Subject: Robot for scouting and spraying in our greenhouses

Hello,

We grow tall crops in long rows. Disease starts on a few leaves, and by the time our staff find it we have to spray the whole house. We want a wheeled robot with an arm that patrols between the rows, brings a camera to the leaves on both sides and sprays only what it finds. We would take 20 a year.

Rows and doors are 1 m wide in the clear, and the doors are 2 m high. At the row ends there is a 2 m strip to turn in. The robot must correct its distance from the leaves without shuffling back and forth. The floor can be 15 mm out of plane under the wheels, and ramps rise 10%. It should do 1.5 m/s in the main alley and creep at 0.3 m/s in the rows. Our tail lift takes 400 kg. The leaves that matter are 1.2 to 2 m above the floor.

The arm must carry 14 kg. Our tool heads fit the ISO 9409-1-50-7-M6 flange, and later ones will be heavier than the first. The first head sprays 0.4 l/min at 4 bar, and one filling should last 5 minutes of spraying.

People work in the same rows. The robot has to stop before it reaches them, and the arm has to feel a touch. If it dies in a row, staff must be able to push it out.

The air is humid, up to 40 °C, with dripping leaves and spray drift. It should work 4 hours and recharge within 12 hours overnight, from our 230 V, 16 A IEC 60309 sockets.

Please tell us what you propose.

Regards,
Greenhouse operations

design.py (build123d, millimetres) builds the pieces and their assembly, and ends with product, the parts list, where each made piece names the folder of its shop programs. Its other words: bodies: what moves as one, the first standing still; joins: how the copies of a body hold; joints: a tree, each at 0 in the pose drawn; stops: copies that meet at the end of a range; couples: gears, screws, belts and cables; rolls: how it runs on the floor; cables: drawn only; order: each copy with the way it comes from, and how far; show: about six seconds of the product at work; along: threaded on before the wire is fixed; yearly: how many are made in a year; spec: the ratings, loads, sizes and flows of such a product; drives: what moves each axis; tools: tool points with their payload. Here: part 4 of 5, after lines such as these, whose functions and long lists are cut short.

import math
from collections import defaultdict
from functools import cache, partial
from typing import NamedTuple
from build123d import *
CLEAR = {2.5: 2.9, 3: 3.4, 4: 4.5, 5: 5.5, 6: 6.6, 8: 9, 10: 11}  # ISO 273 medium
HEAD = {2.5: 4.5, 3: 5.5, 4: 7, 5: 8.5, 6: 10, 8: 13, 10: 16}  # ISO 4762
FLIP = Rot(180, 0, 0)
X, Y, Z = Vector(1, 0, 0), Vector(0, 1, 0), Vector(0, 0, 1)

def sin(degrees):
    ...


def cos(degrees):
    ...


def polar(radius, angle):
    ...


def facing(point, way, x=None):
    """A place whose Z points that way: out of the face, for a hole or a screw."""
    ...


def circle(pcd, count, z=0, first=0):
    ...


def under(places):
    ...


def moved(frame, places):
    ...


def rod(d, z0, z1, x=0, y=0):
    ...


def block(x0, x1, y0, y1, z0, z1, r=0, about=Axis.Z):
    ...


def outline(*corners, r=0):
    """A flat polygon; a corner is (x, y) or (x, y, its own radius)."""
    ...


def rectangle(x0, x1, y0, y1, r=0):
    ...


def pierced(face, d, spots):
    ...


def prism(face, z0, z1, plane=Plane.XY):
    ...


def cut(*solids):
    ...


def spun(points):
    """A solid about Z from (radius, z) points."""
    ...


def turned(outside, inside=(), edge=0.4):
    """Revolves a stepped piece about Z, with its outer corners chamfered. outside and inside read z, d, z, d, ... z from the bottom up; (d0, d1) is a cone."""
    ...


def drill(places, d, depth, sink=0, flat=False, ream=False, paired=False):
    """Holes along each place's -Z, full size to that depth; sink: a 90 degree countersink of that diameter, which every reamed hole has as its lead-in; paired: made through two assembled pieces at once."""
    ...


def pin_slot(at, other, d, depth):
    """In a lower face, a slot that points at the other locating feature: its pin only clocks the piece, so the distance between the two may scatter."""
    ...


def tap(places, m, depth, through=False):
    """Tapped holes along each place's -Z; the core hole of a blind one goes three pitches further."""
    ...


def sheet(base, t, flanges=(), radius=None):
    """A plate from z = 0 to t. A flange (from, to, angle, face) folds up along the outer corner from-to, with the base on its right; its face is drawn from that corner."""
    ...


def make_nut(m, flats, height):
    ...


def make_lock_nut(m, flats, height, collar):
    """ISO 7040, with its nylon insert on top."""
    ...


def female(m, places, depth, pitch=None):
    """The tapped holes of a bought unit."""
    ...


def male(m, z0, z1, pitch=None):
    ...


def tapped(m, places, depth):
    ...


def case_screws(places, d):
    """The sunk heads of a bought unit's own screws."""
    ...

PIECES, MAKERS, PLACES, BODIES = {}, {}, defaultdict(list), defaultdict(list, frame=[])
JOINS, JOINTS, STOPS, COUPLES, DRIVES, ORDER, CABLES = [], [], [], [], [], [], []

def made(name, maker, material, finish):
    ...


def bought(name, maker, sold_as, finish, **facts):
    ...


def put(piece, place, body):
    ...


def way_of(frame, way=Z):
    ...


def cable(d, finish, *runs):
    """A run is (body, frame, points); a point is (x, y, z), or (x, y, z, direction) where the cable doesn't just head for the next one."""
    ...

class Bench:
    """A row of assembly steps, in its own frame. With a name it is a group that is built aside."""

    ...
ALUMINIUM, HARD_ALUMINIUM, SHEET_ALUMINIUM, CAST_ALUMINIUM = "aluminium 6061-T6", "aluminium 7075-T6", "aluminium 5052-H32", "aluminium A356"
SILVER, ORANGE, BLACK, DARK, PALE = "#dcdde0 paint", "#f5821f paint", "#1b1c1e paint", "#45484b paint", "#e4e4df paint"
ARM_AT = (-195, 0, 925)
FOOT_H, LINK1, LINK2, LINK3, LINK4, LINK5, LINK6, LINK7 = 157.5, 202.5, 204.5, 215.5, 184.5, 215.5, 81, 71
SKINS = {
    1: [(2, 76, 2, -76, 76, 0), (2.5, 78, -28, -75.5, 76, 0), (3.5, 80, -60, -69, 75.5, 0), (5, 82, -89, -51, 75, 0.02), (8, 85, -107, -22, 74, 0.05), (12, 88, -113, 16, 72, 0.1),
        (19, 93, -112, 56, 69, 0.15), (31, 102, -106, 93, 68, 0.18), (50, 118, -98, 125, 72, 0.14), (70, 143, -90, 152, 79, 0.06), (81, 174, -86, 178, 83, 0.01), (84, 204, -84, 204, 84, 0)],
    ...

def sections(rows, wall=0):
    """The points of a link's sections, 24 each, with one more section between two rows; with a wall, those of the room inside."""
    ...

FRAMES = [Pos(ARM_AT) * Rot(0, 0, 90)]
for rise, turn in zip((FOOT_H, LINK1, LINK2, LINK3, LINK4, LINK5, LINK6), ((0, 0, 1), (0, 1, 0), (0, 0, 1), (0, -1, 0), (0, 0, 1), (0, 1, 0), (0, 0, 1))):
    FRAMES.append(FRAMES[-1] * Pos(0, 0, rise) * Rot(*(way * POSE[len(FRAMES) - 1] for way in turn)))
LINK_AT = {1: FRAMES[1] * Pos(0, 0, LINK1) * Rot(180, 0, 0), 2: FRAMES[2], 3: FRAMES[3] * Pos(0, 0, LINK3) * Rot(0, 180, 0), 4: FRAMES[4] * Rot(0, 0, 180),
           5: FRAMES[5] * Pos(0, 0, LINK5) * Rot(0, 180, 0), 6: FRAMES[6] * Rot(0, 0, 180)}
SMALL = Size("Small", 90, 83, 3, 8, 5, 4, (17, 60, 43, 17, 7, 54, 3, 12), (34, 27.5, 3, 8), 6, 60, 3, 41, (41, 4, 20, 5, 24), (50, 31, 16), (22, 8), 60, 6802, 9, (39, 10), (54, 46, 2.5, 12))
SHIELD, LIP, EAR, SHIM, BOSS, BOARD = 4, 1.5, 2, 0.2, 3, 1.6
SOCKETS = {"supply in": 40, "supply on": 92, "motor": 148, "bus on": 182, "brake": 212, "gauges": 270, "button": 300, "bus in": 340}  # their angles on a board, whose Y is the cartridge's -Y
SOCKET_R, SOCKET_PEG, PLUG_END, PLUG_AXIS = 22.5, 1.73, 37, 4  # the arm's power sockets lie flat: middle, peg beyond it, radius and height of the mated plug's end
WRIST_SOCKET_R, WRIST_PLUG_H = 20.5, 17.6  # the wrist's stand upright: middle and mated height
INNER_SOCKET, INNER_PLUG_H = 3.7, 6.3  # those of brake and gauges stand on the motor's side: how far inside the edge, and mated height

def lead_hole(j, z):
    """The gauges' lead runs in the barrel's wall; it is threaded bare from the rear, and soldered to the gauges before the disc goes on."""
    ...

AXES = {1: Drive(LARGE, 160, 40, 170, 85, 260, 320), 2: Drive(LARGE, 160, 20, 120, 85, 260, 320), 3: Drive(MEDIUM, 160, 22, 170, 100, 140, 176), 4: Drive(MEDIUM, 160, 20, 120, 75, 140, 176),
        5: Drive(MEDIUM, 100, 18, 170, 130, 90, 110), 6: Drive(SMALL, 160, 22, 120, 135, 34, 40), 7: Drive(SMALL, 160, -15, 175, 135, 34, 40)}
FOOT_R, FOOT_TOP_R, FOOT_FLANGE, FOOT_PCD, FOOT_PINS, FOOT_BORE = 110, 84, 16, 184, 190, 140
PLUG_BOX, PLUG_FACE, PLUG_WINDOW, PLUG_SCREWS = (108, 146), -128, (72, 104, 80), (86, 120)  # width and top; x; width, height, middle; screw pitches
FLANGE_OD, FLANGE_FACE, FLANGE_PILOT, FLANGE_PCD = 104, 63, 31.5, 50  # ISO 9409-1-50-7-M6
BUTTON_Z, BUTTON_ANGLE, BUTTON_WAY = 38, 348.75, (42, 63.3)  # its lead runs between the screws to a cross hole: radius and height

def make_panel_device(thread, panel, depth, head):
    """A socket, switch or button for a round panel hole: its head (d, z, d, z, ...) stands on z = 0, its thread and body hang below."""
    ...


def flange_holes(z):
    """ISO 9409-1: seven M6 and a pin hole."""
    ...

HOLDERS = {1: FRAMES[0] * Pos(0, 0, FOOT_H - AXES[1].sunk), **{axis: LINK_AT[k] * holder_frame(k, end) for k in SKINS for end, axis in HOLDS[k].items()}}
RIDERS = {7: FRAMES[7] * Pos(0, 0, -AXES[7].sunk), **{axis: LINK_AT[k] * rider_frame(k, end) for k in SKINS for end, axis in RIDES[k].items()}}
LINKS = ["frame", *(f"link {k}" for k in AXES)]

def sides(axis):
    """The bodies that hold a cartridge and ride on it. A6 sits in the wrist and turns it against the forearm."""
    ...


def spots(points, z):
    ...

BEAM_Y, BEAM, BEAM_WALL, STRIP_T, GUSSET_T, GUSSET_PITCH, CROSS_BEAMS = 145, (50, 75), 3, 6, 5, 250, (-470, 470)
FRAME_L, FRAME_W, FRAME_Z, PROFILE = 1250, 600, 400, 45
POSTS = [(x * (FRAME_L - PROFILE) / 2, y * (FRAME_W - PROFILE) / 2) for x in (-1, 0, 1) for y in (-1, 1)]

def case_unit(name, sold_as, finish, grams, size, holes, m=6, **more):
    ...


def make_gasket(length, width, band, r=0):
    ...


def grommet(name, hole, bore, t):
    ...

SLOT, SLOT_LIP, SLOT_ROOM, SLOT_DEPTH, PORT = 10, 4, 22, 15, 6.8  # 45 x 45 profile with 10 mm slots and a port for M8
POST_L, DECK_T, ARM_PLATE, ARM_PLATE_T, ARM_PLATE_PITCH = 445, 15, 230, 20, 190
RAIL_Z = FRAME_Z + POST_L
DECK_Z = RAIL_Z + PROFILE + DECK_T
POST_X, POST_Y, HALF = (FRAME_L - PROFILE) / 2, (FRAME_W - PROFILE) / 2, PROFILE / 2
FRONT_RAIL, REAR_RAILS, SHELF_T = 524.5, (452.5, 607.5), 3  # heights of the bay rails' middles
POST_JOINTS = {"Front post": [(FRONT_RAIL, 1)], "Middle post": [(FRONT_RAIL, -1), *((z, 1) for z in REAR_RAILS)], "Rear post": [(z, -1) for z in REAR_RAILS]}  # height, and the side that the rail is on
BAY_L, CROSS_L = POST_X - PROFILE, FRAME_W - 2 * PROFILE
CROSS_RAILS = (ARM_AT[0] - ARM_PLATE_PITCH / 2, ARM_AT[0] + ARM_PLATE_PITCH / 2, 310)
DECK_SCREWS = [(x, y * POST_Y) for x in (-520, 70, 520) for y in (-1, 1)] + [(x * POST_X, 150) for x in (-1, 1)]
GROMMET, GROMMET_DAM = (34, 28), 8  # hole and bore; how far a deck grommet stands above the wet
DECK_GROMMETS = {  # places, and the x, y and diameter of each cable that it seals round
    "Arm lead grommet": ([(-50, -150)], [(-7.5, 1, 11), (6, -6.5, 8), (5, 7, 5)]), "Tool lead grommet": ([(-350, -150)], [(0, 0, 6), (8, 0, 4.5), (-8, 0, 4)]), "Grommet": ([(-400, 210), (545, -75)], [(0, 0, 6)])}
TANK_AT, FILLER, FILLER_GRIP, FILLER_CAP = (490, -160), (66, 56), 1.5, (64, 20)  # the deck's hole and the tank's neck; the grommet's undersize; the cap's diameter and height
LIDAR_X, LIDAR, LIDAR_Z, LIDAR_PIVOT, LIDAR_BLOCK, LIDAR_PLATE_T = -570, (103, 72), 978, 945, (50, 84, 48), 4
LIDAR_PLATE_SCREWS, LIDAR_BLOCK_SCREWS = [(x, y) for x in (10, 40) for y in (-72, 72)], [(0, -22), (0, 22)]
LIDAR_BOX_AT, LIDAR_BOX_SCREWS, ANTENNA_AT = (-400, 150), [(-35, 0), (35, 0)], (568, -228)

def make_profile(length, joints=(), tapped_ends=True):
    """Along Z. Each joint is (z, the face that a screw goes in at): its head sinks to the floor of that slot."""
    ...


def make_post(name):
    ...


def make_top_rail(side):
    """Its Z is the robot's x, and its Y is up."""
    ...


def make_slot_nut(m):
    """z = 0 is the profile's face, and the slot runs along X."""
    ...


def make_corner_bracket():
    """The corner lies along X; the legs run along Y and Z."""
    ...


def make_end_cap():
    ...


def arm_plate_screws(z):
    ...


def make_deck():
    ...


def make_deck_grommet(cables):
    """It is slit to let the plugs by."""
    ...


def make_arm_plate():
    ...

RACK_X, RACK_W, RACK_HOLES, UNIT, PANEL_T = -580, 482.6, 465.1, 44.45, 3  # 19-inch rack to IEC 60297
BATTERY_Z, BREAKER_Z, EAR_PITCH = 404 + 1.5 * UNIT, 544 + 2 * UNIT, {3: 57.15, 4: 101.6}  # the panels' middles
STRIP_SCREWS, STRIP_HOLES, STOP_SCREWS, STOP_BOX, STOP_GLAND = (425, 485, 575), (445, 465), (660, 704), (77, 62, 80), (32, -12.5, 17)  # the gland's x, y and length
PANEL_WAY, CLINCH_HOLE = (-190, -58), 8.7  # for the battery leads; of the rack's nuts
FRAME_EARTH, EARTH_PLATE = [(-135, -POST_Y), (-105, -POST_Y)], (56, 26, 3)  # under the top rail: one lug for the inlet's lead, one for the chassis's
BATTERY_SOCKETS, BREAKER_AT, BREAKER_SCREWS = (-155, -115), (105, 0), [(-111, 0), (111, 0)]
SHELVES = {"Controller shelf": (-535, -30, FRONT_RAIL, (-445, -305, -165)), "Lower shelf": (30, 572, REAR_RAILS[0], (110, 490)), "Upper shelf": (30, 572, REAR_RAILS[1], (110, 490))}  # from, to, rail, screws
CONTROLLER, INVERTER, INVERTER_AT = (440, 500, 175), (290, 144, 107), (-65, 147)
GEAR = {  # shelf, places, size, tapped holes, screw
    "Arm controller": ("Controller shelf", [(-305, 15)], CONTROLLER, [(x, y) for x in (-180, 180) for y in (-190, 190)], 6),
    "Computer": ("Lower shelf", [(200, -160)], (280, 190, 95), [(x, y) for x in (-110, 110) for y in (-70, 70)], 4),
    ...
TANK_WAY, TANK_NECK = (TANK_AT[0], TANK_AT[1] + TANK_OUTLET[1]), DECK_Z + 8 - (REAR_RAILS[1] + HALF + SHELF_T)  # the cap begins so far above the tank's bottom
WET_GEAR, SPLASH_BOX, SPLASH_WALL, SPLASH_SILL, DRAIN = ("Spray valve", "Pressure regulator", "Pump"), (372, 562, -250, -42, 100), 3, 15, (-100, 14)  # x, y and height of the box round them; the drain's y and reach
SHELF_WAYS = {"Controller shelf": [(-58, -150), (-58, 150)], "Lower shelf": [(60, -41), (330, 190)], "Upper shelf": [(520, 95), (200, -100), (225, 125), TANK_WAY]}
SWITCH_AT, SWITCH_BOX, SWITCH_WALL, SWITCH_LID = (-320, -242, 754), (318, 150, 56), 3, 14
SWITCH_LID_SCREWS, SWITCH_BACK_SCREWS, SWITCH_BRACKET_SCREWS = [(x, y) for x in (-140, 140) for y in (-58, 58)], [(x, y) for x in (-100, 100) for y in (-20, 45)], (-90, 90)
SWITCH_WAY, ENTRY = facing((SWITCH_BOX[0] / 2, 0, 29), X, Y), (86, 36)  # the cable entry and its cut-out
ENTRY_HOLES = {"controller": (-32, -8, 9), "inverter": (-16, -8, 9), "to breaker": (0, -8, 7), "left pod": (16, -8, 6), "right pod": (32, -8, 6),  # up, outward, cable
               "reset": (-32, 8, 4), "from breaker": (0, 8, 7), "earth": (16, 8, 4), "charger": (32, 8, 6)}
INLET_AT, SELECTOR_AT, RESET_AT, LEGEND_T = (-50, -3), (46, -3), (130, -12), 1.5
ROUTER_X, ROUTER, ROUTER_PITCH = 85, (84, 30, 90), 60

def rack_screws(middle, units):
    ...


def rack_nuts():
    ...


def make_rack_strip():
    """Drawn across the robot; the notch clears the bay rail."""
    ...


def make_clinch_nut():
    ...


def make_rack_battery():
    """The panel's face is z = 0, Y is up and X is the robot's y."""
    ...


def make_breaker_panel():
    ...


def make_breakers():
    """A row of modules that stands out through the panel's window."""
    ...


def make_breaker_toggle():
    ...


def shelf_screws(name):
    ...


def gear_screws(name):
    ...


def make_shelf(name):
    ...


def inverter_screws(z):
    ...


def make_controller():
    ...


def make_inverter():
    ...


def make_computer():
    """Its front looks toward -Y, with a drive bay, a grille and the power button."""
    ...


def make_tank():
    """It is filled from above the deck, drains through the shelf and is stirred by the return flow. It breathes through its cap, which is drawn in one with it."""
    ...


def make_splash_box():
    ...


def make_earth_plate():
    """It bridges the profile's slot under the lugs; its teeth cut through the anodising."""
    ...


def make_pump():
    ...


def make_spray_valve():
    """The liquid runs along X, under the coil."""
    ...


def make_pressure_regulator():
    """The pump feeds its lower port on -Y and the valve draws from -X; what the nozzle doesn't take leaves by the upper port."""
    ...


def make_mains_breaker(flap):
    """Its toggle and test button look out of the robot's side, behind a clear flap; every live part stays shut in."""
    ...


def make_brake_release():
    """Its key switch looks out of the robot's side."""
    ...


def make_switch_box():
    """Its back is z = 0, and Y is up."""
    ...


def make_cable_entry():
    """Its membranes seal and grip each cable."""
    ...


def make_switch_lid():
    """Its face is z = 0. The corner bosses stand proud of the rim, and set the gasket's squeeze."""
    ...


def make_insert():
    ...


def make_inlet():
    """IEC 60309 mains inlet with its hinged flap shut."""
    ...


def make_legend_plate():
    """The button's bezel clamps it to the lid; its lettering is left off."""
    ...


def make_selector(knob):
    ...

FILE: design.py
def make_switch_bracket():
    """The leg under the top rail is z = 0 to 3; the other hangs behind the box."""
    drop = RAIL_Z - SWITCH_AT[2]
    back = pierced(outline((0, 0), (240, 0), (240, drop + 40, 5), (0, drop + 40, 5)), CLEAR[5], [(120 + x, drop - y) for x, y in SWITCH_BACK_SCREWS])
    reach = POST_Y + SWITCH_AT[1] + PANEL_T
    with BuildPart() as bracket:
        sheet(pierced(outline((-120, 0), (-120, -reach - 15, 4), (120, -reach - 15, 4), (120, 0)), CLEAR[6], [(x, -reach) for x in SWITCH_BRACKET_SCREWS]), PANEL_T, [((-120, 0), (120, 0), 90, back)])
    return bracket.part

def make_stop_station(part):
    """Its side lies on the rack strip, x = 0; the button looks toward -Y."""
    length, depth, height = STOP_BOX
    button, gland_nut = facing((length / 2, 18 - depth, 0), -Y, X), make_nut(12, 17, 5)
    with BuildPart() as station:
        if part == "box":
            section = rectangle(-length / 2, length / 2, -height / 2, height / 2, 4)
            add(button * prism(section, -depth, 0))
            cut(button * prism(section.cut(rectangle(1 - length / 2, length / 2 - 1, 1 - height / 2, height / 2 - 1, 3)).face(), -23, -22))
            case_screws([button * Pos(x * (length / 2 - 7), y * (height / 2 - 7)) for x in (-1, 1) for y in (-1, 1)], 6)
            add([Pos(*STOP_GLAND[:2], -height / 2) * FLIP * part for part in (gland_nut, spun([(0, 0), (7.5, 0), (7.5, STOP_GLAND[2] - 4), (5, STOP_GLAND[2]), (0, STOP_GLAND[2])]))])
            cut(*(Pos(0, 0, z - sum(STOP_SCREWS) / 2) * Rot(0, 90, 0) * rod(CLEAR[6], 0, length) for z in STOP_SCREWS))
        else:
            add(button * (rod(62, 0, 1.5) if part == "label" else spun([(0, 1.5), (14, 1.5), (14, 18), (20, 20), (20, 29), (16, 33), (0, 34)])))
    return station.part


def make_router():
    """It hangs from z = 0."""
    length, width, height = ROUTER
    with BuildPart() as router:
        add(block(-length / 2, length / 2, -width / 2, width / 2, -height, 0, 3))
        cut(*(rod(CLEAR[6], -height, 0, way * ROUTER_PITCH / 2) for way in (-1, 1)))
        front = facing((0, -width / 2, 0), -Y, X)
        cut(*(front * part for part in (block(-38, -14, -19, -14, -5, 0), block(6, 20, -22, -8, -10, 0), rod(5, -1, 0, -34, 8 - height))))  # card slot, network socket, lamp
    return router.part


# ---------------------------------------------------------------- on the deck
LAPTOP_AT, LAPTOP, LAPTOP_HINGE, SCREEN, SCREEN_LEAN, MOUSE_AT = (207, -160), (448, 276, 28), 118, (448, 288, 13), 24, (-160, -250)
SCREEN_CROWN = (80, 12)  # half the length and the rise of the lid's raised middle


def make_lidar_plate():
    with BuildPart() as plate:
        sheet(pierced(rectangle(-52, 52, -85, 85, 6), CLEAR[6], LIDAR_PLATE_SCREWS), LIDAR_PLATE_T)
        drill(under(spots(LIDAR_BLOCK_SCREWS, 0)), CLEAR[4], LIDAR_PLATE_T + 1, sink=9.3)
    return plate.part


def lidar_pivots(out, z):
    return [facing((0, side * (LIDAR_BLOCK[1] / 2 + out), z), side * Y) for side in (-1, 1)]


def make_lidar_block():
    length, width, height = LIDAR_BLOCK
    with BuildPart() as post:
        add(block(-length / 2, length / 2, -width / 2, width / 2, 0, height))
        tap(under(spots(LIDAR_BLOCK_SCREWS, 0)), 4, 14)
        tap(lidar_pivots(0, LIDAR_PIVOT - DECK_Z - LIDAR_PLATE_T), 8, 15)
    return post.part


def make_lidar_cradle():
    """Its top is z = 0; the cheeks are clamped to the block by the two pivot screws."""
    half, drop = LIDAR_BLOCK[1] / 2 + PANEL_T, LIDAR_Z - LIDAR_PIVOT
    cheek = pierced(outline((0, 0), (120, 0), (120, 10), (92, drop + 30, 8), (28, drop + 30, 8), (0, 10)), CLEAR[8], [(60, drop)])
    with BuildPart() as cradle:
        sheet(pierced(rectangle(-60, 60, -half, half), CLEAR[6], [(0, 0)]), PANEL_T, [((-s * 60, s * half), (s * 60, s * half), 90, cheek) for s in (-1, 1)])
    return cradle.part


def make_lidar(part):
    d, height = LIDAR
    with BuildPart() as lidar:
        if part == "window":
            turned((19, d - 2, 57), (19, 60, 57), 0)
        else:
            turned((0, d, 19, 60, 57, d, height - 3, (d, d - 8), height), (0, 6.35, 8, 0, height), 1)
    return lidar.part


def make_lidar_screw():
    with BuildPart() as screw:
        turned((-9.5, 6.35, 0, 9.5, 6.35))
    return screw.part


def make_lidar_box():
    with BuildPart() as box:
        add([block(-45, 45, -65, -10, 0, 26, 4), block(-45, 45, -12, 9, 0, 3, 3)])
        cut(*(rod(CLEAR[6], 0, 3, *p) for p in LIDAR_BOX_SCREWS))
    return box.part


def make_antenna():
    with BuildPart() as antenna:
        add(spun([(4, 0), (22, 0), (26, 22), (50, 30), (50, 38), (36, 52), (0, 58), (0, 16), (4, 16)]))
    return antenna.part


def make_laptop(part):
    (length, depth, height), (_, tall, thick) = LAPTOP, SCREEN
    lid = Pos(0, LAPTOP_HINGE, height) * Rot(90 - SCREEN_LEAN, 0, 0)
    glass, (half, rise) = block(18 - length / 2, length / 2 - 18, 28, tall - 20, -1, 0), SCREEN_CROWN
    back = outline((-length / 2, -6), (length / 2, -6), (length / 2, tall), (half, tall + rise, 200), (-half, tall + rise, 200), (-length / 2, tall), r=8)
    with BuildPart() as laptop:
        if part == "screen":
            add(lid * glass)
        else:
            add([block(-length / 2, length / 2, -depth / 2, depth / 2, 4, height, 8), lid * prism(back, -thick, 0).cut(glass)])
            add([rod(22, 0, 4, x * (length / 2 - 35), y * (depth / 2 - 30)) for x in (-1, 1) for y in (-1, 1)])
            cut(block(-190, 190, -30, 95, height - 2, height, 3), block(-75, 35, -115, -50, height - 1, height, 3))
            add([block(x, x + 17, y, y + 17, height - 2, height - 0.3) for x in range(-186, 180, 21)[:18] for y in range(-26, 80, 24)])
    return laptop.part


def make_mouse():
    with BuildPart() as mouse:
        loft([Pos(x, 0, z) * Face(Wire([Edge.make_ellipse(a, b)])) for x, z, a, b in ((0, 0, 52, 29), (0, 10, 54, 31), (4, 22, 44, 27), (10, 31, 22, 15))])
    return mouse.part


for name in POST_JOINTS:
    made(name, partial(make_post, name), "aluminium 6063-T6", "aluminium")
for name, maker in (("Left top rail", partial(make_top_rail, -1)), ("Right top rail", partial(make_top_rail, 1)), ("Bay rail", partial(make_profile, BAY_L)), ("Cross rail", partial(make_profile, CROSS_L))):
    made(name, maker, "aluminium 6063-T6", "aluminium")
for name in SHELVES:
    made(name, partial(make_shelf, name), SHEET_ALUMINIUM, PALE if name == "Upper shelf" else BLACK)
for name, maker, material, finish in (
        ("Deck", make_deck, ALUMINIUM, "#c9c7c2 paint"), ("Arm plate", make_arm_plate, ALUMINIUM, "aluminium"), ("Rack strip", make_rack_strip, "mild steel S235", "zinc steel"),
        ("Breaker panel", make_breaker_panel, SHEET_ALUMINIUM, PALE), ("Switch box", make_switch_box, "ABS V0", "#cfd0cc plastic"), ("Switch lid", make_switch_lid, "ABS V0", "#cfd0cc plastic"),
        ("Switch bracket", make_switch_bracket, SHEET_ALUMINIUM, "aluminium"), ("Lidar plate", make_lidar_plate, SHEET_ALUMINIUM, BLACK), ("Lidar block", make_lidar_block, ALUMINIUM, "aluminium"),
        ("Lidar cradle", make_lidar_cradle, SHEET_ALUMINIUM, BLACK), ("Splash box", make_splash_box, "PA12", BLACK)):
    made(name, maker, material, finish)
for m in (6, 8):
    bought(f"Slot nut M{m}", partial(make_slot_nut, m), f"slot nut M{m} for 10 mm slots", "zinc steel", material="steel C45", grams=17, threads=female(m, [Pos(0, 0, -1)], 8))
bought("Corner bracket", make_corner_bracket, "die-cast corner bracket 45 x 45", "aluminium", material="aluminium A380", grams=55)
bought("End cap", make_end_cap, "profile end cap 45 x 45", "black plastic", material="PA6", grams=6)
for name, (_, cables) in DECK_GROMMETS.items():
    bought(name, partial(make_deck_grommet, cables), f"split sealing grommet {GROMMET[0]} with cord grip for cables of {', '.join(str(d) for _, _, d in cables)} mm, IP65", "black rubber", material="rubber EPDM")
grommet("Filler grommet", FILLER[0], FILLER[1] - FILLER_GRIP, DECK_T)
bought("Earth plate", make_earth_plate, "toothed earthing plate for profile with 10 mm slots, two M6", "zinc steel", material="mild steel S235")
grommet("Panel grommet", *GROMMET, SHELF_T)
bought("Rack battery", make_rack_battery, "19-inch 3U LiFePO4 battery 48 V 50 Ah with protection board, thermistor and 60 A breaker", "#f0f0ee paint", grams=24000)
bought("Clinch nut M6", make_clinch_nut, "CLINCH M6", "zinc steel")
BREAKERS = "flush row of DC circuit breakers and fuses 125 V, 6 to 50 A"
bought("Breakers", make_breakers, BREAKERS, "white plastic", grams=1100, threads=female(4, under(spots(BREAKER_SCREWS, PANEL_T)), 8))
bought("Breaker toggle", make_breaker_toggle, BREAKERS, "black plastic", grams=4)
bought("Arm controller", make_controller, "arm controller 230 V 1 kVA, 48 V 25 A and 24 V outputs, safety inputs", "#242426 paint", grams=23000,
       threads=female(6, under(spots(GEAR["Arm controller"][3], 0)), 12) + female(5, inverter_screws(CONTROLLER[2]), 10))
bought("Computer", make_computer, "fanless industrial PC 24 V 65 W", BLACK, grams=4200, threads=female(4, under(spots(GEAR["Computer"][3], 0)), 8))
bought("Inverter", make_inverter, "sine inverter 48 V to 230 V 1200 VA, fused, with residual current trip", "#1a6fb8 paint", grams=6500)
for name, sold_as, finish, grams, more in (
        ("Safety controller", "safety controller 24 V with 6 two-channel inputs, speed monitor for 4 encoders, 8 field-select outputs, Ethernet, and instant and delayed relay contacts 6 A", "#e8c219 plastic", 550, {}),
        *((name, "DC contactor 100 V 50 A with mirror contact and terminal covers, coil 24 V", "#3a3a3c plastic", 400, {}) for name in ("Contactor", "Arm contactor")),
        ("Precharge relay", "enclosed precharge relay 100 V 5 A, coil 24 V, with a fused 22 ohm resistor and a 0.2 s delayed output for the contactor's coil", "grey plastic", 120, {}),
        ("Shunt regulator", "shunt regulator 48 V with through terminals 30 A and its own guarded resistor, clamps at 52 V, 300 W and 1500 W for 2 s", "aluminium", 800, {"fins": 4}),
        ("Mains interlock", "enclosed relay, coil 230 V, two force-guided break contacts 24 V 6 A", "grey plastic", 110, {}), ("Converter", "DC converter 48 V to 24 V 350 W, fused", "aluminium", 950, {"fins": 16}),
        ("Battery charger", "LiFePO4 charger 230 V to 54.6 V 5 A, fused and earthed", "aluminium", 900, {"fins": 12}), ("Localisation unit", "multi-band satellite receiver with inertial unit 24 V 5 W", PALE, 350, {})):
    case_unit(name, sold_as, finish, grams, *GEAR[name][2:], **more)
gear_threads = lambda name: female(4, under(spots(GEAR[name][3], 0)), 8)
MAINS_BREAKER = "circuit breaker 230 V 10 A with 30 mA residual current trip, in a flame-retardant IP65 housing with cable glands and a hinged window"
bought("Mains breaker", partial(make_mains_breaker, False), MAINS_BREAKER, "white plastic", grams=380, threads=gear_threads("Mains breaker"))
bought("Breaker window", partial(make_mains_breaker, True), MAINS_BREAKER, "clear", material="PC V0")
bought("Brake release", make_brake_release, "brake release unit 24 V 3 A with two-pole key switch, fuse and its own trickle-charged 2 Ah NiMH battery", "#45484b plastic", grams=750, threads=gear_threads("Brake release"))
bought("Pressure regulator", make_pressure_regulator, "bypass pressure regulator 4 bar, 0 to 3 l/min, FKM seals", "black plastic", grams=90, threads=gear_threads("Pressure regulator"))
bought("Cable entry", make_cable_entry, "cable entry plate 36 x 86, grommet with cord grip for nine cables, IP65", "grey rubber", material="TPE")
bought("Lid gasket", partial(make_gasket, *SWITCH_BOX[:2], SWITCH_WALL, 8), "self-adhesive EPDM foam gasket 3 x 3", "grey rubber", material="foam")
bought("Spray valve", make_spray_valve, "solenoid valve 24 V 5 W, normally closed, 2 mm seat, 6 bar, FKM seals", "black plastic", grams=130, threads=female(4, under(spots(GEAR["Spray valve"][3], 0)), 8))
bought("Pump", make_pump, "diaphragm pump 24 V 40 W 2 l/min at 4 bar, with strainer and 5.5 bar cut-out, FKM seals", "black plastic", grams=700, threads=female(4, under(spots(GEAR["Pump"][3], 0)), 8))
bought("Tank", make_tank, "HDPE tank 3 litres with filler neck, vented cap, outlet, return and brass inserts", "white plastic", material="HDPE", grams=600, threads=female(6, under(spots(GEAR["Tank"][3], 0)), 12))
bought("Mains inlet", make_inlet, "IEC 60309 inlet 230 V 16 A with flap", "#a9adb0 plastic", grams=160, threads=male(50, 0, -14, 1.5))
bought("Selector", partial(make_selector, False), "changeover switch 230 V 20 A, 22 mm mount", "#d8d6cc plastic", grams=110, threads=male(22, 0, -13, 1))
bought("Selector knob", partial(make_selector, True), "changeover switch 230 V 20 A, 22 mm mount", "black plastic", grams=15)
bought("Red button", partial(make_panel_device, 22, SWITCH_WALL, 38, (30, 4, 27, 14)), "push button 24 V, 22 mm mount", "#d8222a plastic", grams=35, threads=male(22, 0, -12, 1))
bought("Legend plate", make_legend_plate, "legend plate 30 x 52 for a 22 mm mount", "black plastic", material="PA6")
bought("Ring nut M22", partial(make_nut, 22, 28, 5), "ring nut M22x1", "black plastic", material="PA6", grams=2, threads=female(22, [Pos(0, 0, 5)], 5, 1))
bought("Ring nut M50", partial(make_nut, 50, 58, 6), "lock nut M50x1.5", "grey plastic", material="PA6", grams=7, threads=female(50, [Pos(0, 0, 6)], 6, 1.5))
bought("Insert M4", make_insert, "INSERT M4x8", "brass")
bought("Nut M5", partial(make_lock_nut, 5, 8, 4.7, 1.5), "ISO7040 M5", "stainless steel")
for name, part, finish, grams in (("Stop station", "box", "#7d8e96 plastic", 170), ("Stop label", "label", "#e6d21e plastic", 5), ("Stop button", "button", "#e0272c plastic", 30)):
    bought(name, partial(make_stop_station, part), "emergency stop station, two contacts 24 V", finish, grams=grams)
bought("Router", make_router, "industrial wireless router 24 V 6 W", "#cdc6c0 paint", grams=280)
LIDAR_UNIT = "16-channel lidar 12 V 8 W"
bought("Lidar", partial(make_lidar, "body"), LIDAR_UNIT, "aluminium", grams=760, threads=female(6.35, [FLIP], 8, 1.27))
bought("Lidar window", partial(make_lidar, "window"), LIDAR_UNIT, "#123c48 plastic", grams=70)
bought("Lidar screw", make_lidar_screw, "socket screw 1/4-20 x 3/8", "stainless steel", material="stainless steel 304", grams=5, threads=male(6.35, 0, -9.5, 1.27))
bought("Lidar interface", make_lidar_box, "lidar interface box 24 V to 12 V, fused", "black plastic", grams=120)
bought("Antenna", make_antenna, "multi-band satellite antenna 5 V", "white plastic", grams=300, threads=female(8, [FLIP], 16))
bought("Laptop", partial(make_laptop, "body"), "19-inch laptop with its own battery", "#1c1e26 plastic", grams=4000)
bought("Laptop screen", partial(make_laptop, "screen"), "19-inch laptop with its own battery", "#222c42 plastic", grams=200)
bought("Mouse", make_mouse, "wireless mouse", "#34363e plastic", grams=90)


def build_frame():
    robot = Bench()

    def slotted(piece, at, nuts, way, travel=70):
        """A length of profile with the nuts (thread, place) slid in from its end."""
        group = Bench(name=f"{piece} {len(PLACES[piece]) + 1}".lower()) if nuts else robot
        name = group.fit(piece, at, way, travel)
        for m in sorted({m for m, _ in nuts}):
            group.fit(f"Slot nut M{m}", [place for k, place in nuts if k == m], Vector(way_of(at)), FRAME_L if "top" in piece else BAY_L + 20)
        if nuts:
            robot.take(group, way, travel)
        return name

    along_x = lambda x, y, z: facing((x, y, z), X, Y)
    brackets = {(end, side): facing((end * POST_X, side * (POST_Y - HALF), RAIL_Z), -Z, side * X) for end in (-1, 1) for side in (-1, 1)}
    for end, name in zip((-1, 0, 1), POST_JOINTS):
        for side in (-1, 1):
            nuts = [(6, facing((RACK_X, side * POST_Y, z), X, Z)) for z in STRIP_SCREWS + STOP_SCREWS if end < 0]
            nuts += [(8, facing((brackets[end, side] * Pos(0, 0, 27)).position, -side * Y, Z))] if end else []
            slotted(name, Pos(end * POST_X, side * POST_Y, FRAME_Z), nuts, Z)
    for side in (-1, 1):
        robot.screws(8, 25, under(spots([(x, y) for x, y in POSTS if y * side > 0], FRAME_Z - STRIP_T)))
    for name, (start, _, z, screws) in SHELVES.items():
        for side in (-1, 1):
            slotted("Bay rail", along_x(HALF - POST_X * (start < 0), side * POST_Y, z), [(6, Pos(x, side * POST_Y, z + HALF)) for x in screws], side * Y)
    for side in (-1, 1):
        robot.screws(8, 50, [facing((end * POST_X - way * (HALF - SLOT_DEPTH), side * POST_Y, z), -way * X) for end, name in zip((-1, 0, 1), POST_JOINTS) for z, way in POST_JOINTS[name]], "ISO7380", 20)

    behind_posts = lambda side, heights, out: [facing((RACK_X + out, side * POST_Y, z), X) for z in heights]
    for side, at, heights in ((1, Plane.YZ.offset(RACK_X).location, STRIP_SCREWS + STOP_SCREWS), (-1, facing((RACK_X + PANEL_T, 0, 0), -X, -Y), STRIP_SCREWS)):
        rack = Bench(at, name=f"rack strip {len(PLACES['Rack strip']) + 1}")
        strip = rack.fit("Rack strip")
        rack.fit("Clinch nut M6", spots(rack_nuts(), PANEL_T) if side > 0 else under(spots(rack_nuts(), 0)), side * Z, 10, join=(strip, "press"))
        robot.take(rack, X, 10, -side * 100 * Y)
        robot.screws(6, 12, behind_posts(side, heights, PANEL_T), "ISO7380")

    for name, (_, _, z, _) in SHELVES.items():
        level = Bench(Pos(0, 0, z + HALF), name=name.lower())
        plate = level.fit(name)
        level.fit("Panel grommet", spots([at for at in SHELF_WAYS[name] if at != TANK_WAY], SHELF_T), Z, 10, join=(plate, "press"))
        if name == "Lower shelf":
            level.fit("Splash box", Pos(0, 0, SHELF_T), travel=20)
        for unit, (on, places, _, _, m) in GEAR.items():
            if on == name:
                names = level.fit(unit, spots(places, SHELF_T + SPLASH_WALL * (unit in WET_GEAR)))
                if unit == "Mains breaker":  # it comes with its window
                    level.steps[-1]["put"].append(put("Breaker window", level.frame * Pos(*places[0], SHELF_T), "frame"))
                if unit in WET_GEAR:  # over the sill
                    level.steps.pop()
                    level.step(names, Z, SPLASH_SILL + 3, -230 * Y)
                level.screws(m, 12 if unit in WET_GEAR else 2 * m + 2 * (m == 4), under(spots(gear_screws(unit), 0)), "ISO7380")
        if name == "Controller shelf":
            top = Pos(*GEAR["Arm controller"][1][0], SHELF_T + CONTROLLER[2])
            level.fit("Inverter", top * Pos(INVERTER_AT))
            level.screws(5, 10, moved(top, inverter_screws(3)), "ISO7380")
        robot.take(level, *((Z, 5, 700 * Y) if name == "Lower shelf" else (Z, 320)))
        for side in (0, 1):
            robot.screws(6, 12, spots(shelf_screws(name)[side::2], z + HALF + SHELF_T), "ISO7380")
    robot.unit([(piece, Pos(RACK_X + PANEL_T, -POST_Y, sum(STOP_SCREWS) / 2), None) for piece in ("Stop station", "Stop label", "Stop button")], -Y)
    robot.screws(6, 90, behind_posts(-1, STOP_SCREWS, PANEL_T + STOP_BOX[0]))
    panel_at = lambda z: facing((RACK_X - PANEL_T, 0, z), X, Y)
    robot.fit("Rack battery", panel_at(BATTERY_Z), -X, 450)
    panel = Bench(panel_at(BREAKER_Z), name="breaker panel")
    panel.fit("Panel grommet", Pos(PANEL_WAY) * FLIP, -Z, 10, join=(panel.fit("Breaker panel"), "press"))
    panel.unit([("Breakers", Pos(BREAKER_AT), None), *(("Breaker toggle", Pos(BREAKER_AT[0] + x, 0), None) for x in (46, 82))])
    panel.screws(4, 10, under(moved(Pos(BREAKER_AT), spots(BREAKER_SCREWS, 0))), "ISO7380")
    robot.take(panel, -X, 110)
    robot.screws(6, 12, [facing((RACK_X - PANEL_T, *p), -X) for p in rack_screws(BATTERY_Z, 3) + rack_screws(BREAKER_Z, 4)], "ISO7380")

    top, middle = RAIL_Z + PROFILE, RAIL_Z + HALF
    hanging = [(SWITCH_AT[0] + x, -POST_Y) for x in SWITCH_BRACKET_SCREWS], [(ROUTER_X + way * ROUTER_PITCH / 2, -POST_Y) for way in (-1, 1)], FRAME_EARTH
    for side, name in ((-1, "Left top rail"), (1, "Right top rail")):
        nuts = [(8, Pos(x, y, top)) for x, y in DECK_SCREWS if y == side * POST_Y] + [(6, at) for at in under(spots(sum(hanging, []), RAIL_Z)) if side < 0]
        rail = slotted(name, along_x(-FRAME_L / 2, side * POST_Y, middle), nuts, Z)
        for end in (-1, 1):
            robot.fit("End cap", facing((end * FRAME_L / 2, side * POST_Y, middle), end * X, Y), end * X, 15, join=(rail, "press"))
    across = Rot(0, 0, 90)
    for x in (-POST_X, *CROSS_RAILS, POST_X):
        nuts = [(8, Pos(u, v, top) * across) for u, v in DECK_SCREWS + [tuple(at.position)[:2] for at in arm_plate_screws(0)] if u == x and abs(v) < POST_Y]
        nuts += [(8, at * Pos(0, 27, 0) * across) for (end, _), at in brackets.items() if end * POST_X == x]
        slotted("Cross rail", facing((x, -CROSS_L / 2, middle), Y, X), nuts, Z)
    robot.screws(8, 50, spots(POSTS, top - SLOT_DEPTH) + [facing((x, side * (FRAME_W / 2 - SLOT_DEPTH), middle), side * Y) for x in CROSS_RAILS for side in (-1, 1)], "ISO7380")
    for (end, _), at in brackets.items():
        robot.fit("Corner bracket", at, end * X)
        robot.screws(8, 16, [at * Pos(0, 27, 5), at * facing((0, 5, 27), Y)], "ISO7380", 40)

    box = Bench(facing(SWITCH_AT, -Y, X))
    box.fit("Switch bracket", facing((0, RAIL_Z - SWITCH_AT[2], -PANEL_T), -Y, -X), travel=100)
    robot.screws(6, 12, under(spots(hanging[0], RAIL_Z - PANEL_T)), "ISO7380")
    robot.fit("Earth plate", Pos(sum(x for x, _ in FRAME_EARTH) / 2, -POST_Y, RAIL_Z - EARTH_PLATE[2]), -Z, 20)
    robot.fit("Earth lug", [at * Rot(0, 0, -90) for at in under(spots(FRAME_EARTH, RAIL_Z - EARTH_PLATE[2]))], -Z, 20)
    robot.screws(6, 16, under(spots(FRAME_EARTH, RAIL_Z - EARTH_PLATE[2] - 1)), "ISO7380")
    case = Bench(box.frame, name="switch box")
    shell = case.fit("Switch box")
    case.fit("Cable entry", SWITCH_WAY, X, 10, join=(shell, "press"))
    case.fit("Insert M4", spots(SWITCH_LID_SCREWS, SWITCH_BOX[2]), travel=12, join=(shell, "press"))
    case.fit("Lid gasket", Pos(0, 0, SWITCH_BOX[2]), travel=10, join=(shell, "glue"))
    box.take(case, Z, 100)
    box.screws(5, 16, under(spots(SWITCH_BACK_SCREWS, -PANEL_T)), "ISO7380")
    box.fit("Nut M5", spots(SWITCH_BACK_SCREWS, SWITCH_WALL), travel=70)
    lid = Bench(box.frame * Pos(0, 0, SWITCH_BOX[2] + SWITCH_LID), name="switch lid")
    lid.fit("Switch lid")
    lid.fit("Mains inlet", Pos(INLET_AT))
    lid.unit([("Selector", Pos(SELECTOR_AT), None), ("Selector knob", Pos(SELECTOR_AT), None)])
    lid.fit("Legend plate", Pos(RESET_AT), travel=10)
    lid.fit("Red button", Pos(*RESET_AT, LEGEND_T))
    lid.fit("Ring nut M50", Pos(*INLET_AT, -SWITCH_WALL - 6), -Z)
    lid.fit("Ring nut M22", spots([SELECTOR_AT, RESET_AT], -SWITCH_WALL - 5), -Z)
    box.take(lid, Z, 50)
    box.screws(4, 12, spots(SWITCH_LID_SCREWS, SWITCH_BOX[2] + SWITCH_LID - 8))
    robot.fit("Router", Pos(ROUTER_X, -POST_Y, RAIL_Z), -Y)
    robot.screws(6, 100, under(spots(hanging[1], RAIL_Z - ROUTER[2])))

    deck = Bench(Pos(0, 0, DECK_Z), name="deck")
    plate = deck.fit("Deck", Pos(0, 0, -DECK_T))
    for name, (places, _) in DECK_GROMMETS.items():
        deck.fit(name, spots(places, 0), travel=20, join=(plate, "press"))
    deck.fit("Antenna", Pos(ANTENNA_AT))
    deck.screws(8, 25, under(spots([ANTENNA_AT], -DECK_T)))
    robot.take(deck)
    JOINS.append([robot.fit("Filler grommet", Pos(*TANK_AT, DECK_Z), travel=45, join=(plate, "press")), "Tank-1", "press"])
    robot.steps[-1] = {"put": robot.steps[-1]["put"], "in_place": "opened"}  # it is stretched over the cap
    robot.screws(8, 25, spots(DECK_SCREWS, DECK_Z - 0.24), "ISO10642")
    base = robot.fit("Arm plate", Pos(*ARM_AT[:2], DECK_Z))
    robot.screws(8, 35, arm_plate_screws(ARM_AT[2] - 10))
    robot.dowels(6, 16, moved(Pos(ARM_AT), circle(FOOT_PINS, 2, -8)), base)
    return plate


def build_deck_gear(deck):
    mount, lift = Bench(Pos(LIDAR_X, 0, DECK_Z), name="lidar mount"), LIDAR_Z - DECK_Z
    mount.fit("Lidar plate")
    mount.fit("Lidar block", Pos(0, 0, LIDAR_PLATE_T))
    mount.screws(4, 16, under(spots(LIDAR_BLOCK_SCREWS, 0.17)), "ISO10642")
    head = Bench(mount.frame * Pos(0, 0, lift), name="lidar")
    head.fit("Lidar cradle", FLIP)
    head.unit([("Lidar", Location(), None), ("Lidar window", Location(), None)])
    head.fit("Lidar screw", Pos(0, 0, -PANEL_T) * FLIP, -Z, 15)
    robot = Bench()
    robot.take(mount)
    robot.screws(6, 16, moved(mount.frame, spots(LIDAR_PLATE_SCREWS, LIDAR_PLATE_T)), "ISO7380")
    robot.take(head)
    robot.screws(8, 16, moved(mount.frame, lidar_pivots(PANEL_T, LIDAR_PIVOT - DECK_Z)))
    robot.fit("Lidar interface", Pos(*LIDAR_BOX_AT, DECK_Z))
    robot.screws(6, 16, moved(Pos(*LIDAR_BOX_AT, DECK_Z), spots(LIDAR_BOX_SCREWS, 3)), "ISO7380")
    JOINS.append([robot.unit([(piece, Pos(*LAPTOP_AT, DECK_Z), None) for piece in ("Laptop", "Laptop screen")])[0], deck, "rests"])
    robot.fit("Mouse", Pos(*MOUSE_AT, DECK_Z) * Rot(0, 0, -30), join=(deck, "rests"))


# ---------------------------------------------------------------- the tool; z = 0 is the arm's flange, and the cameras sit toward Y
ADAPTER, ADAPTER_PCD, CHANGER, YOKE_PCD = (80, 28), 68, (84, 24, 21), 62
DRUM, DRUM_Z, FORK, FORK_ARM = (74, 68), 161, (28, 104), 18  # the fork: half its width, where it begins
CAMERA_Y, CAMERA_REACH, CAMERA_Z, DEPTH_Z, NOZZLE_AT = 86, 88, 58, 92, (-34, 106)
CAMERA_SCREWS, DEPTH_SCREWS = [(0, CAMERA_Z - 10), (0, CAMERA_Z + 10)], [(-22.5, DEPTH_Z - 10), (22.5, DEPTH_Z - 10)]
YOKE_Z = ADAPTER[1] + PANEL_T + CHANGER[1] + CHANGER[2]


def changer_screws(z):
    return circle(ADAPTER_PCD, 4, z, 45 + 22.5)


def yoke_screws(z):
    return [Pos(*polar(YOKE_PCD / 2, a), z) for a in (20, 160, 200, 340)]


def make_tool_adapter():
    bolts, key = flange_holes(ADAPTER[1])
    with BuildPart() as adapter:
        turned((-4, FLANGE_PILOT - 0.02, 0, FLANGE_FACE, 5, *ADAPTER), (-4, 18, ADAPTER[1]), 0.8)
        drill(bolts, HEAD[6] + 1, ADAPTER[1] - 10, flat=True)
        drill(bolts, CLEAR[6], ADAPTER[1] + 1)
        pin_slot(*flange_holes(0)[1], Location(), 6, 7)
        tap(changer_screws(ADAPTER[1]), 5, 13)
    return adapter.part


def camera_frame(z=0):
    """On the bracket's shelf, with Z up from it and Y along the tool."""
    return facing((0, CAMERA_Y + z, 0), Y, -X)


def make_camera_bracket():
    """It is clamped between adapter and changer; its shelf carries both cameras and the nozzle."""
    foot = ADAPTER[1]
    shelf_face = outline((0, 0), (90, 0), (90, CAMERA_REACH, 6), (0, CAMERA_REACH, 6))
    shelf_face = pierced(pierced(shelf_face, CLEAR[3], [(45 - x, z - foot) for x, z in CAMERA_SCREWS + DEPTH_SCREWS]), CLEAR[4], [(45 - NOZZLE_AT[0], NOZZLE_AT[1] - foot)])
    plate = outline((-45, CAMERA_Y), (-45, CAMERA_Y - 14), (-40, 20), (-40, -40, 39), (40, -40, 39), (40, 20), (45, CAMERA_Y - 14), (45, CAMERA_Y))
    with BuildPart() as bracket:
        sheet(pierced(pierced(plate, CLEAR[5], [tuple(at.position)[:2] for at in changer_screws(0)]), 18, [(0, 0), (0, 62)]), PANEL_T, [((-45, CAMERA_Y), (45, CAMERA_Y), 90, shelf_face)])
    return bracket.part


def make_changer(master):
    d, first, second = CHANGER
    with BuildPart() as changer:
        if master:
            turned((0, d, first - 5, d - 8, first), edge=1)
            cut(*(at * rod(CLEAR[5], 0, first) for at in changer_screws(0)), *(at * rod(HEAD[5] + 0.5, 11, first) for at in changer_screws(0)))
            add(block(-14, 14, 36, 50, 2, first - 2, 2))
        else:
            turned((first, d, first + second), edge=1)
            tapped(5, yoke_screws(first + second), 12)
            add(block(-14, 14, 36, 50, first + 1, first + second - 2, 2))
    return changer.part


def drum_screws(out):
    return [facing((0, side * (DRUM[1] / 2 + out), DRUM_Z), side * Y) for side in (-1, 1)]


def make_tool_yoke():
    half, start = FORK
    inner, outer = DRUM[1] / 2, DRUM[1] / 2 + FORK_ARM
    side = outline((-19, YOKE_Z + 4), (19, YOKE_Z + 4), (19, start - 8, 6), (outer, start + 8, 8), (outer, DRUM_Z + half), (inner, DRUM_Z + half), (inner, DRUM_Z - 40, 2),
                   (-inner, DRUM_Z - 40, 2), (-inner, DRUM_Z + half), (-outer, DRUM_Z + half), (-outer, start + 8, 8), (-19, start - 8, 6))
    plan = outline((-20, YOKE_Z), (20, YOKE_Z), (20, start + 8), (half, start + 22), (half, DRUM_Z + half, half - 1), (-half, DRUM_Z + half, half - 1), (-half, start + 22), (-20, start + 8))
    with BuildPart() as yoke:
        add([rod(76, YOKE_Z, YOKE_Z + 8), prism(side, -40, 40, Plane.YZ) & prism(plan, -60, 60, Plane.XZ)])
        cut(*(at * rod(CLEAR[5], 0, 8) for at in yoke_screws(YOKE_Z)), *(at * rod(CLEAR[6], -4, 15) for at in drum_screws(4)), *(at * rod(HEAD[6] + 1, 0, 15) for at in drum_screws(10)))
    return yoke.part


def make_tool_drum():
    d, length = DRUM
    with BuildPart() as drum:
        turned((-length / 2, d, length / 2), edge=3)
        tap([Pos(0, 0, length / 2), Pos(0, 0, -length / 2) * FLIP], 6, 17)
    return drum.part


def make_camera(lens):
    """On the shelf: Z is up, and it looks along Y."""
    with BuildPart() as camera:
        if lens:
            add(facing((0, CAMERA_Z + 21, 19), Y) * spun([(0, 0), (14, 0), (14, 6), (17.5, 6), (17.5, 18), (16, 18), (16, 24), (18, 24), (18, 43), (14, 43), (13, 40), (0, 40)]))
        else:
            add(block(-16, 16, CAMERA_Z - 21, CAMERA_Z + 21, 0, 35, 2, Axis.Y))
            tapped(3, under(spots(CAMERA_SCREWS, 0)), 6)
    return camera.part


def make_depth_camera():
    """It hangs under the shelf."""
    with BuildPart() as camera:
        add(block(-45, 45, DEPTH_Z - 16, DEPTH_Z + 9, -PANEL_T - 25, -PANEL_T, 9, Axis.Y))
        cut(*(facing((x, DEPTH_Z + 9, -PANEL_T - 12.5), Y) * rod(9, -1, 0) for x in (-30, -10, 20, 33)))
        tapped(3, spots(DEPTH_SCREWS, -PANEL_T), 6)
    return camera.part


def make_nozzle():
    x, y = NOZZLE_AT
    with BuildPart() as nozzle:
        add([block(x - 7, x + 7, y - 10, y + 10, 0, 16, 2), facing((x, y, 9), Y) * spun([(0, -24), (3, -24), (3, -10), (4, 10), (4, 26), (6, 26), (6, 34), (2, 38), (0, 38)])])
        tapped(4, under(spots([NOZZLE_AT], 0)), 6)
    return nozzle.part


made("Tool adapter", make_tool_adapter, ALUMINIUM, "aluminium")
made("Camera bracket", make_camera_bracket, SHEET_ALUMINIUM, "aluminium")
made("Tool yoke", make_tool_yoke, "PA12", BLACK)
made("Tool drum", make_tool_drum, "acetal (POM)", "#f6ae14 plastic")
bought("Changer master", partial(make_changer, True), "manual tool changer 84 mm, 16 kg", "#2c2e33 paint", grams=300)
bought("Changer plate", partial(make_changer, False), "manual tool changer 84 mm, 16 kg", "#17181b paint", grams=220, threads=female(5, yoke_screws(CHANGER[1] + CHANGER[2]), 12))
bought("Colour camera", partial(make_camera, False), "USB autofocus colour camera 5 V 2 W", "#9a9488 paint", grams=60, threads=female(3, under(spots(CAMERA_SCREWS, 0)), 6))
bought("Camera lens", partial(make_camera, True), "USB autofocus colour camera 5 V 2 W", BLACK, grams=70)
bought("Depth camera", make_depth_camera, "USB stereo depth camera 5 V 3 W", "#3a3d42 paint", grams=72, threads=female(3, spots(DEPTH_SCREWS, -PANEL_T), 6))
bought("Nozzle", make_nozzle, "hollow cone spray nozzle in its holder with drip stop, 4 bar 0.4 l/min", "#4a4c52 plastic", grams=20, threads=female(4, under(spots([NOZZLE_AT], 0)), 6))
TOOL = FRAMES[7] * Pos(0, 0, LINK7)

def build_tool(flange):
    tool, face = Bench(TOOL, "link 7"), ADAPTER[1] + PANEL_T
    tool.dowels(6, 12, flange_holes(-6)[1], flange)
    tool.fit("Tool adapter")
    tool.screws(6, 20, flange_holes(10)[0])
    eyes = Bench(TOOL * camera_frame(), "link 7", "cameras")
    eyes.fit("Camera bracket", camera_frame().inverse() * Pos(0, 0, ADAPTER[1]))
    eyes.unit([("Colour camera", Location(), None), ("Camera lens", Location(), None)])
    eyes.fit("Nozzle")
    eyes.screws(3, 8, under(spots(CAMERA_SCREWS, -PANEL_T)), "ISO7380")
    eyes.fit("Depth camera", way=Y)
    eyes.screws(4, 8, under(spots([NOZZLE_AT], -PANEL_T)), "ISO7380")
    eyes.screws(3, 8, spots(DEPTH_SCREWS, 0), "ISO7380")
    tool.take(eyes)
    tool.fit("Changer master", Pos(0, 0, face), travel=120)
    tool.screws(5, 25, changer_screws(face + 11))
    tool.fit("Changer plate", Pos(0, 0, face), travel=100)
    tool.fit("Tool yoke", travel=70)
    tool.screws(5, 16, yoke_screws(YOKE_Z + 8))
    tool.fit("Tool drum", Pos(0, 0, DRUM_Z) * Rot(90, 0, 0), travel=80)
    tool.screws(6, 25, drum_screws(10), sunk=12)


# ---------------------------------------------------------------- cables; ties on the frame and the plugs on the leads are left out
HERE, LEAD, EARTH = Location(), "black rubber", "#8fb52a plastic"
TRUNK, WRIST_TRUNK, BUS, WRIST_BUS = 5, 3, 2.2, 1.5  # the arm's supply, and the bus that shares its braid; their crimped cores are threaded first and latched into their plugs after
MEGA_FIT_H, IN_SOCKET = 25, 3  # a wheel board's mated power plugs; a lead runs straight through its plug, to so near the board
BEND = 3 * TRUNK
LINK_WAYS = {1: [(33, -72, 95)], 2: [(0, -70, 18, (0, -0.6, 1)), (16, -68, 60)], 3: [(32, -62, 85)], 4: [(0, -64, 18, (0, -0.6, 1)), (16, -68, 52)],
             5: [(0, -14, 150), (0, -52, 116), (0, -70, 82), (0, -80, 54), (0, -85, 15, -Z)]}  # from one centre tube to the next board
SERVICE_LOOPS = {1: (24, 140), 3: (22, 146)}  # radius and height: links without a cover hold a turn of cable, so that their cartridge is plugged before it goes in
# Between the shoulder's strap and the deck, hose and camera leads lie in a free loop of 730 mm, where A1's range asks 540; between the two straps they have 590 for A2 and A3. Each point has the way in which the three lie side by side.
DECK_LOOP = [(-228, -100, 1110, 1, 0), (-180, -180, 1070, 0, -1), (-225, -250, 985, 0, -1), (-290, -270, 920, 0, -1), (-380, -268, 912, 0, -1), (-425, -215, 925, 1, 0), (-385, -165, 975, 1, 0)]
CAMERA_BIGHT = (-330, -190, 1325)  # behind the wrist: with it the camera leads have the hose's 1170 mm for A4 to A7
STRAPS = {1: (15, 19), 3: (19, 2)}  # link: the section that a strap goes round, and the point of it where the hose lies


def beside_link(link, along, off):
    row, k = STRAPS[link]
    ring = sections(SKINS[link], -off)[row]
    return ring[k] + (ring[k - 1] - ring[k + 1]).normalized() * along


def entry(name, way):
    """Straight through the switch box's cable entry, outward (1) or inward (-1)."""
    up, out, _ = ENTRY_HOLES[name]
    at = (facing(SWITCH_AT, -Y, X) * SWITCH_WAY * Pos(up, out)).position
    return [(*(at + X * way * step), way * X) for step in (-8, 8)]


def through_deck(name, k, way, place=0):
    """Straight through that hole of a deck grommet, upward (1) or downward (-1)."""
    places, holes = DECK_GROMMETS[name]
    return [(places[place][0] + holes[k][0], places[place][1] + holes[k][1], z, way * Z) for z in (DECK_Z - 30, DECK_Z + GROMMET_DAM + 2)][::way]


def behind(j, socket, radius, drop, way, turn=0):
    """A point that far behind a joint board, in line with a socket or turned from it; way is (outward, anticlockwise, along Z)."""
    angle = turn - SOCKETS[socket]
    return (*polar(radius, angle), j.board_z - BOARD - drop, Vector(polar(way[0], angle)) + Vector(polar(way[1], angle + 90)) + Z * way[2])


def backwards(run):
    body, frame, *points = run
    return body, frame, *((*at, -way) for *at, way in points[::-1])


def onto_board(axis, socket="supply in"):
    j = AXES[axis].size
    plug = [(WRIST_SOCKET_R, drop, (0, 0, 1)) for drop in (WRIST_PLUG_H, IN_SOCKET)] if j is SMALL else [(radius, PLUG_AXIS, (-1, 0, 0)) for radius in (PLUG_END, SOCKET_R)]
    return sides(axis)[0], HOLDERS[axis], *(behind(j, socket, *p) for p in plug)


def off_bus_socket(axis, socket):
    """Along the board's rim to the supply's braid."""
    j, (way, supply) = AXES[axis].size, (-1, "supply in") if socket == "bus in" else (1, "supply on")
    edge = j.board[0] / 2 + 1
    if j is SMALL:
        onward = [(socket, edge + 2, 14, (-0.2, way, -0.7), 40 * way), (supply, WRIST_SOCKET_R + 1, WRIST_PLUG_H + 9, (-0.5, way, -0.5))]
    else:
        onward = [(socket, edge + 8, 8, (0, 1, -0.3), 33) if way > 0 else (socket, edge + 2.5, 3, (0, -1, -0.2), -45)]
    return sides(axis)[0], HOLDERS[axis], *(behind(j, *p) for p in [(socket, edge - 4, 1.5, (1, 0, 0)), (socket, edge - 2, 1.5, (1, 0, 0)), (socket, edge + 5, 0.5, (0.1, way, 0), 9.5 * way), *onward])


def through_joint(axis):
    """From the onward plug in a flat loop, over the board into the centre tube, and out at the joint's output. Gives the loop and the rest."""
    j, (holder, rider), spread = AXES[axis].size, sides(axis), math.degrees(math.atan(BEND / PLUG_END))
    loop, *over = [behind(j, "supply on", *p) for p in ((math.hypot(PLUG_END, BEND) + BEND, 7, (0, -1, -0.1), -spread), (PLUG_END, 12, (-1, 0, -0.2), -2 * spread), (BEND, BEND, (-1, 0, 0), -2 * spread), (0, 0, (0, 0, 1)))]
    return [(holder, HOLDERS[axis], loop)], [(holder, HOLDERS[axis], *over), (rider, RIDERS[axis], (0, 0, j.out + 2 + 10 * (axis % 2), Z))]


def to_next_board(axis, loop, way):
    cable(TRUNK if axis < 5 else WRIST_TRUNK, LEAD, backwards(onto_board(axis, "supply on")), *loop, *way, onto_board(axis + 1))
    cable(BUS if axis < 5 else WRIST_BUS, "#a9cbe8 plastic", off_bus_socket(axis, "bus on"), *way, backwards(off_bus_socket(axis + 1, "bus in")))


def wire_arm():
    for y, d, finish, end in ((-17, 7, LEAD, onto_board(1)), (17, BUS, "#a9cbe8 plastic", backwards(off_bus_socket(1, "bus in")))):
        cable(d, finish, ("frame", FRAMES[0], (PLUG_FACE + 26, y, PLUG_WINDOW[2] - 32, X), (-62, y / 2 - 22, 36), (0, -62, 30 - y / 4, X), (45, -56, 42)), end)
    for axis, way in LINK_WAYS.items():
        (r, z), (first, rest) = SERVICE_LOOPS.get(axis, (0, 0)), through_joint(axis)
        loop = [(r * sin(a), -r - 4 + r * cos(a), z - a / 22, (cos(a), -sin(a), -0.1)) for a in range(90, 451, 90) if r]
        wrist = [("link 5", RIDERS[6], (0, 0, SMALL.out + 2, -Z)), ("link 6", HOLDERS[6], *(behind(SMALL, "supply in", *p) for p in ((0, 2, (0, 0, -1)), (-4, 18, (0, 0, -1)), (8, 30, (1, 0, 0)))))]
        to_next_board(axis, first, [*rest, (LINKS[axis], LINK_AT[axis], *loop, *way), *wrist * (axis == 5)])
    to_next_board(6, [], [("link 6", LINK_AT[6], (11.5, -47, 22, X), (24, -35, 24, Y))])
    edge = SMALL.board[0] / 2 + 1
    cable(1.2, LEAD, ("link 6", HOLDERS[7], *(behind(SMALL, "button", *p) for p in ((edge, 1.5, (1, 0, 0)), (edge + 4, 5.5, (0, 0, -1)), (edge, 9.5, (-1, 0, 0)), (6, 9.5, (-1, 0, 0)), (0, 3, (0, 0, 1))))),
          ("link 7", FRAMES[7] * Rot(0, 0, BUTTON_ANGLE), (0, 0, 61, Z), (6, 0, BUTTON_WAY[1], X), (BUTTON_WAY[0] - 2, 0, BUTTON_WAY[1], X), (BUTTON_WAY[0] + 1.5, 0, 59), (46.5, 0, 54, -Z), (47, 0, BUTTON_Z + 3), (49, 0, BUTTON_Z, X)))
    for axis, d in AXES.items():
        j, stays = d.size, (sides(axis)[0], HOLDERS[axis])
        shield, edge = j.board_z - BOARD - j.rear + SHIELD, j.board[0] / 2 + 1
        winding = [behind(j, "motor", j.phase_r - 1, drop, (0, 0, -1)) for drop in (shield - SHIELD - 2, shield)]
        turn = [(edge + 2, 0, (0.5, 0, -1)), (edge + 10.5, WRIST_PLUG_H, (0, 0, -1)), (edge + 1.5, WRIST_PLUG_H + 9, (-1, 0, 0))] if j is SMALL else [(edge + 1, shield / 2 - 2, (3, 0, -1)), (PLUG_END + 9, PLUG_AXIS - 9, (0, 0, -1))]
        cable(3, "#c8641e plastic", (*stays, *winding, *(behind(j, "motor", *p) for p in turn)), onto_board(axis, "motor"))
        inner = lambda socket: behind(j, socket, j.board[0] / 2 - INNER_SOCKET, -BOARD - INNER_PLUG_H, (0, 0, -1))
        cable(1.5, "#c0281e plastic", (*stays, behind(j, "brake", j.brake[0] / 2, shield + 3, (1, 0, -0.6)), inner("brake")))
        cable(2, "grey plastic", (*stays, (*lead_hole(j, j.wall)[0].position, -Z), behind(j, "gauges", j.lead_r, shield, (0, 0, -1)), inner("gauges")))
    for link, (row, k) in STRAPS.items():
        ring = sections(SKINS[link], -2.4)[row]
        loop = [*ring[k + 2:], *ring[:max(k - 1, 0)], beside_link(link, 7, 15), beside_link(link, -7, 15)]
        cable(2.5, LEAD, (LINKS[link], LINK_AT[link], *map(tuple, [*loop, loop[0]])))
    for hole, (finish, start, drop, end) in enumerate((  # the hose and the camera leads hang outside, strapped to upper arm and shoulder
            ("#e39aa8 plastic", (-NOZZLE_AT[0], CAMERA_Y + 9, NOZZLE_AT[1] - 24), 235, [(-300, -120, 800), (-60, -90, 770), (0, -60, 650), (90, -42, 590), (290, -42, 560), (335, -52, 520), (368, -70, 508, X), (378, -70, 508, X), (410, -70, 496, X)]),
            (LEAD, (0, CAMERA_Y + 18, CAMERA_Z - 21), 115, [(-290, -135, 780), (-40, -125, 760), (150, -100, 690), (195, -100, 630, -Z), (195, -100, 573, -Z)]),
            ("#9a9ca0 plastic", (0, CAMERA_Y - 16, DEPTH_Z - 16), 165, [(-290, -145, 765), (-40, -135, 745), (150, -110, 675), (205, -100, 630, -Z), (205, -100, 573, -Z)]))):
        out, _, d = DECK_GROMMETS["Tool lead grommet"][1][hole]
        bight = [tuple(Vector(CAMERA_BIGHT) - Z * out)] if hole else []
        cable(d, finish, ("link 7", TOOL, (*start, -Z), (start[0], start[1] - 8 * (out < 0), 15), (62, 40 + out, -10), (66, -45, -12 + out), (45, -drop, -45), (-10, 40 - drop, 45 + out), (-75, -20, 20 + out)),
              ("link 5", HERE, *bight, (-415, -262, 1505 + out)), ("link 4", HERE, (-420, -190, 1550 + out)), ("link 3", LINK_AT[3], (*beside_link(3, out, 10), Z)), ("link 2", HERE, (-390, -115 + out, 1410), (-460, -195 + out, 1275), (-315, -135 + out, 1235)),
              ("link 1", LINK_AT[1], tuple(beside_link(1, out, 10))), ("frame", HERE, *((x + out * across, y + out * along, z) for x, y, z, across, along in DECK_LOOP), *through_deck("Tool lead grommet", hole, -1), *end))
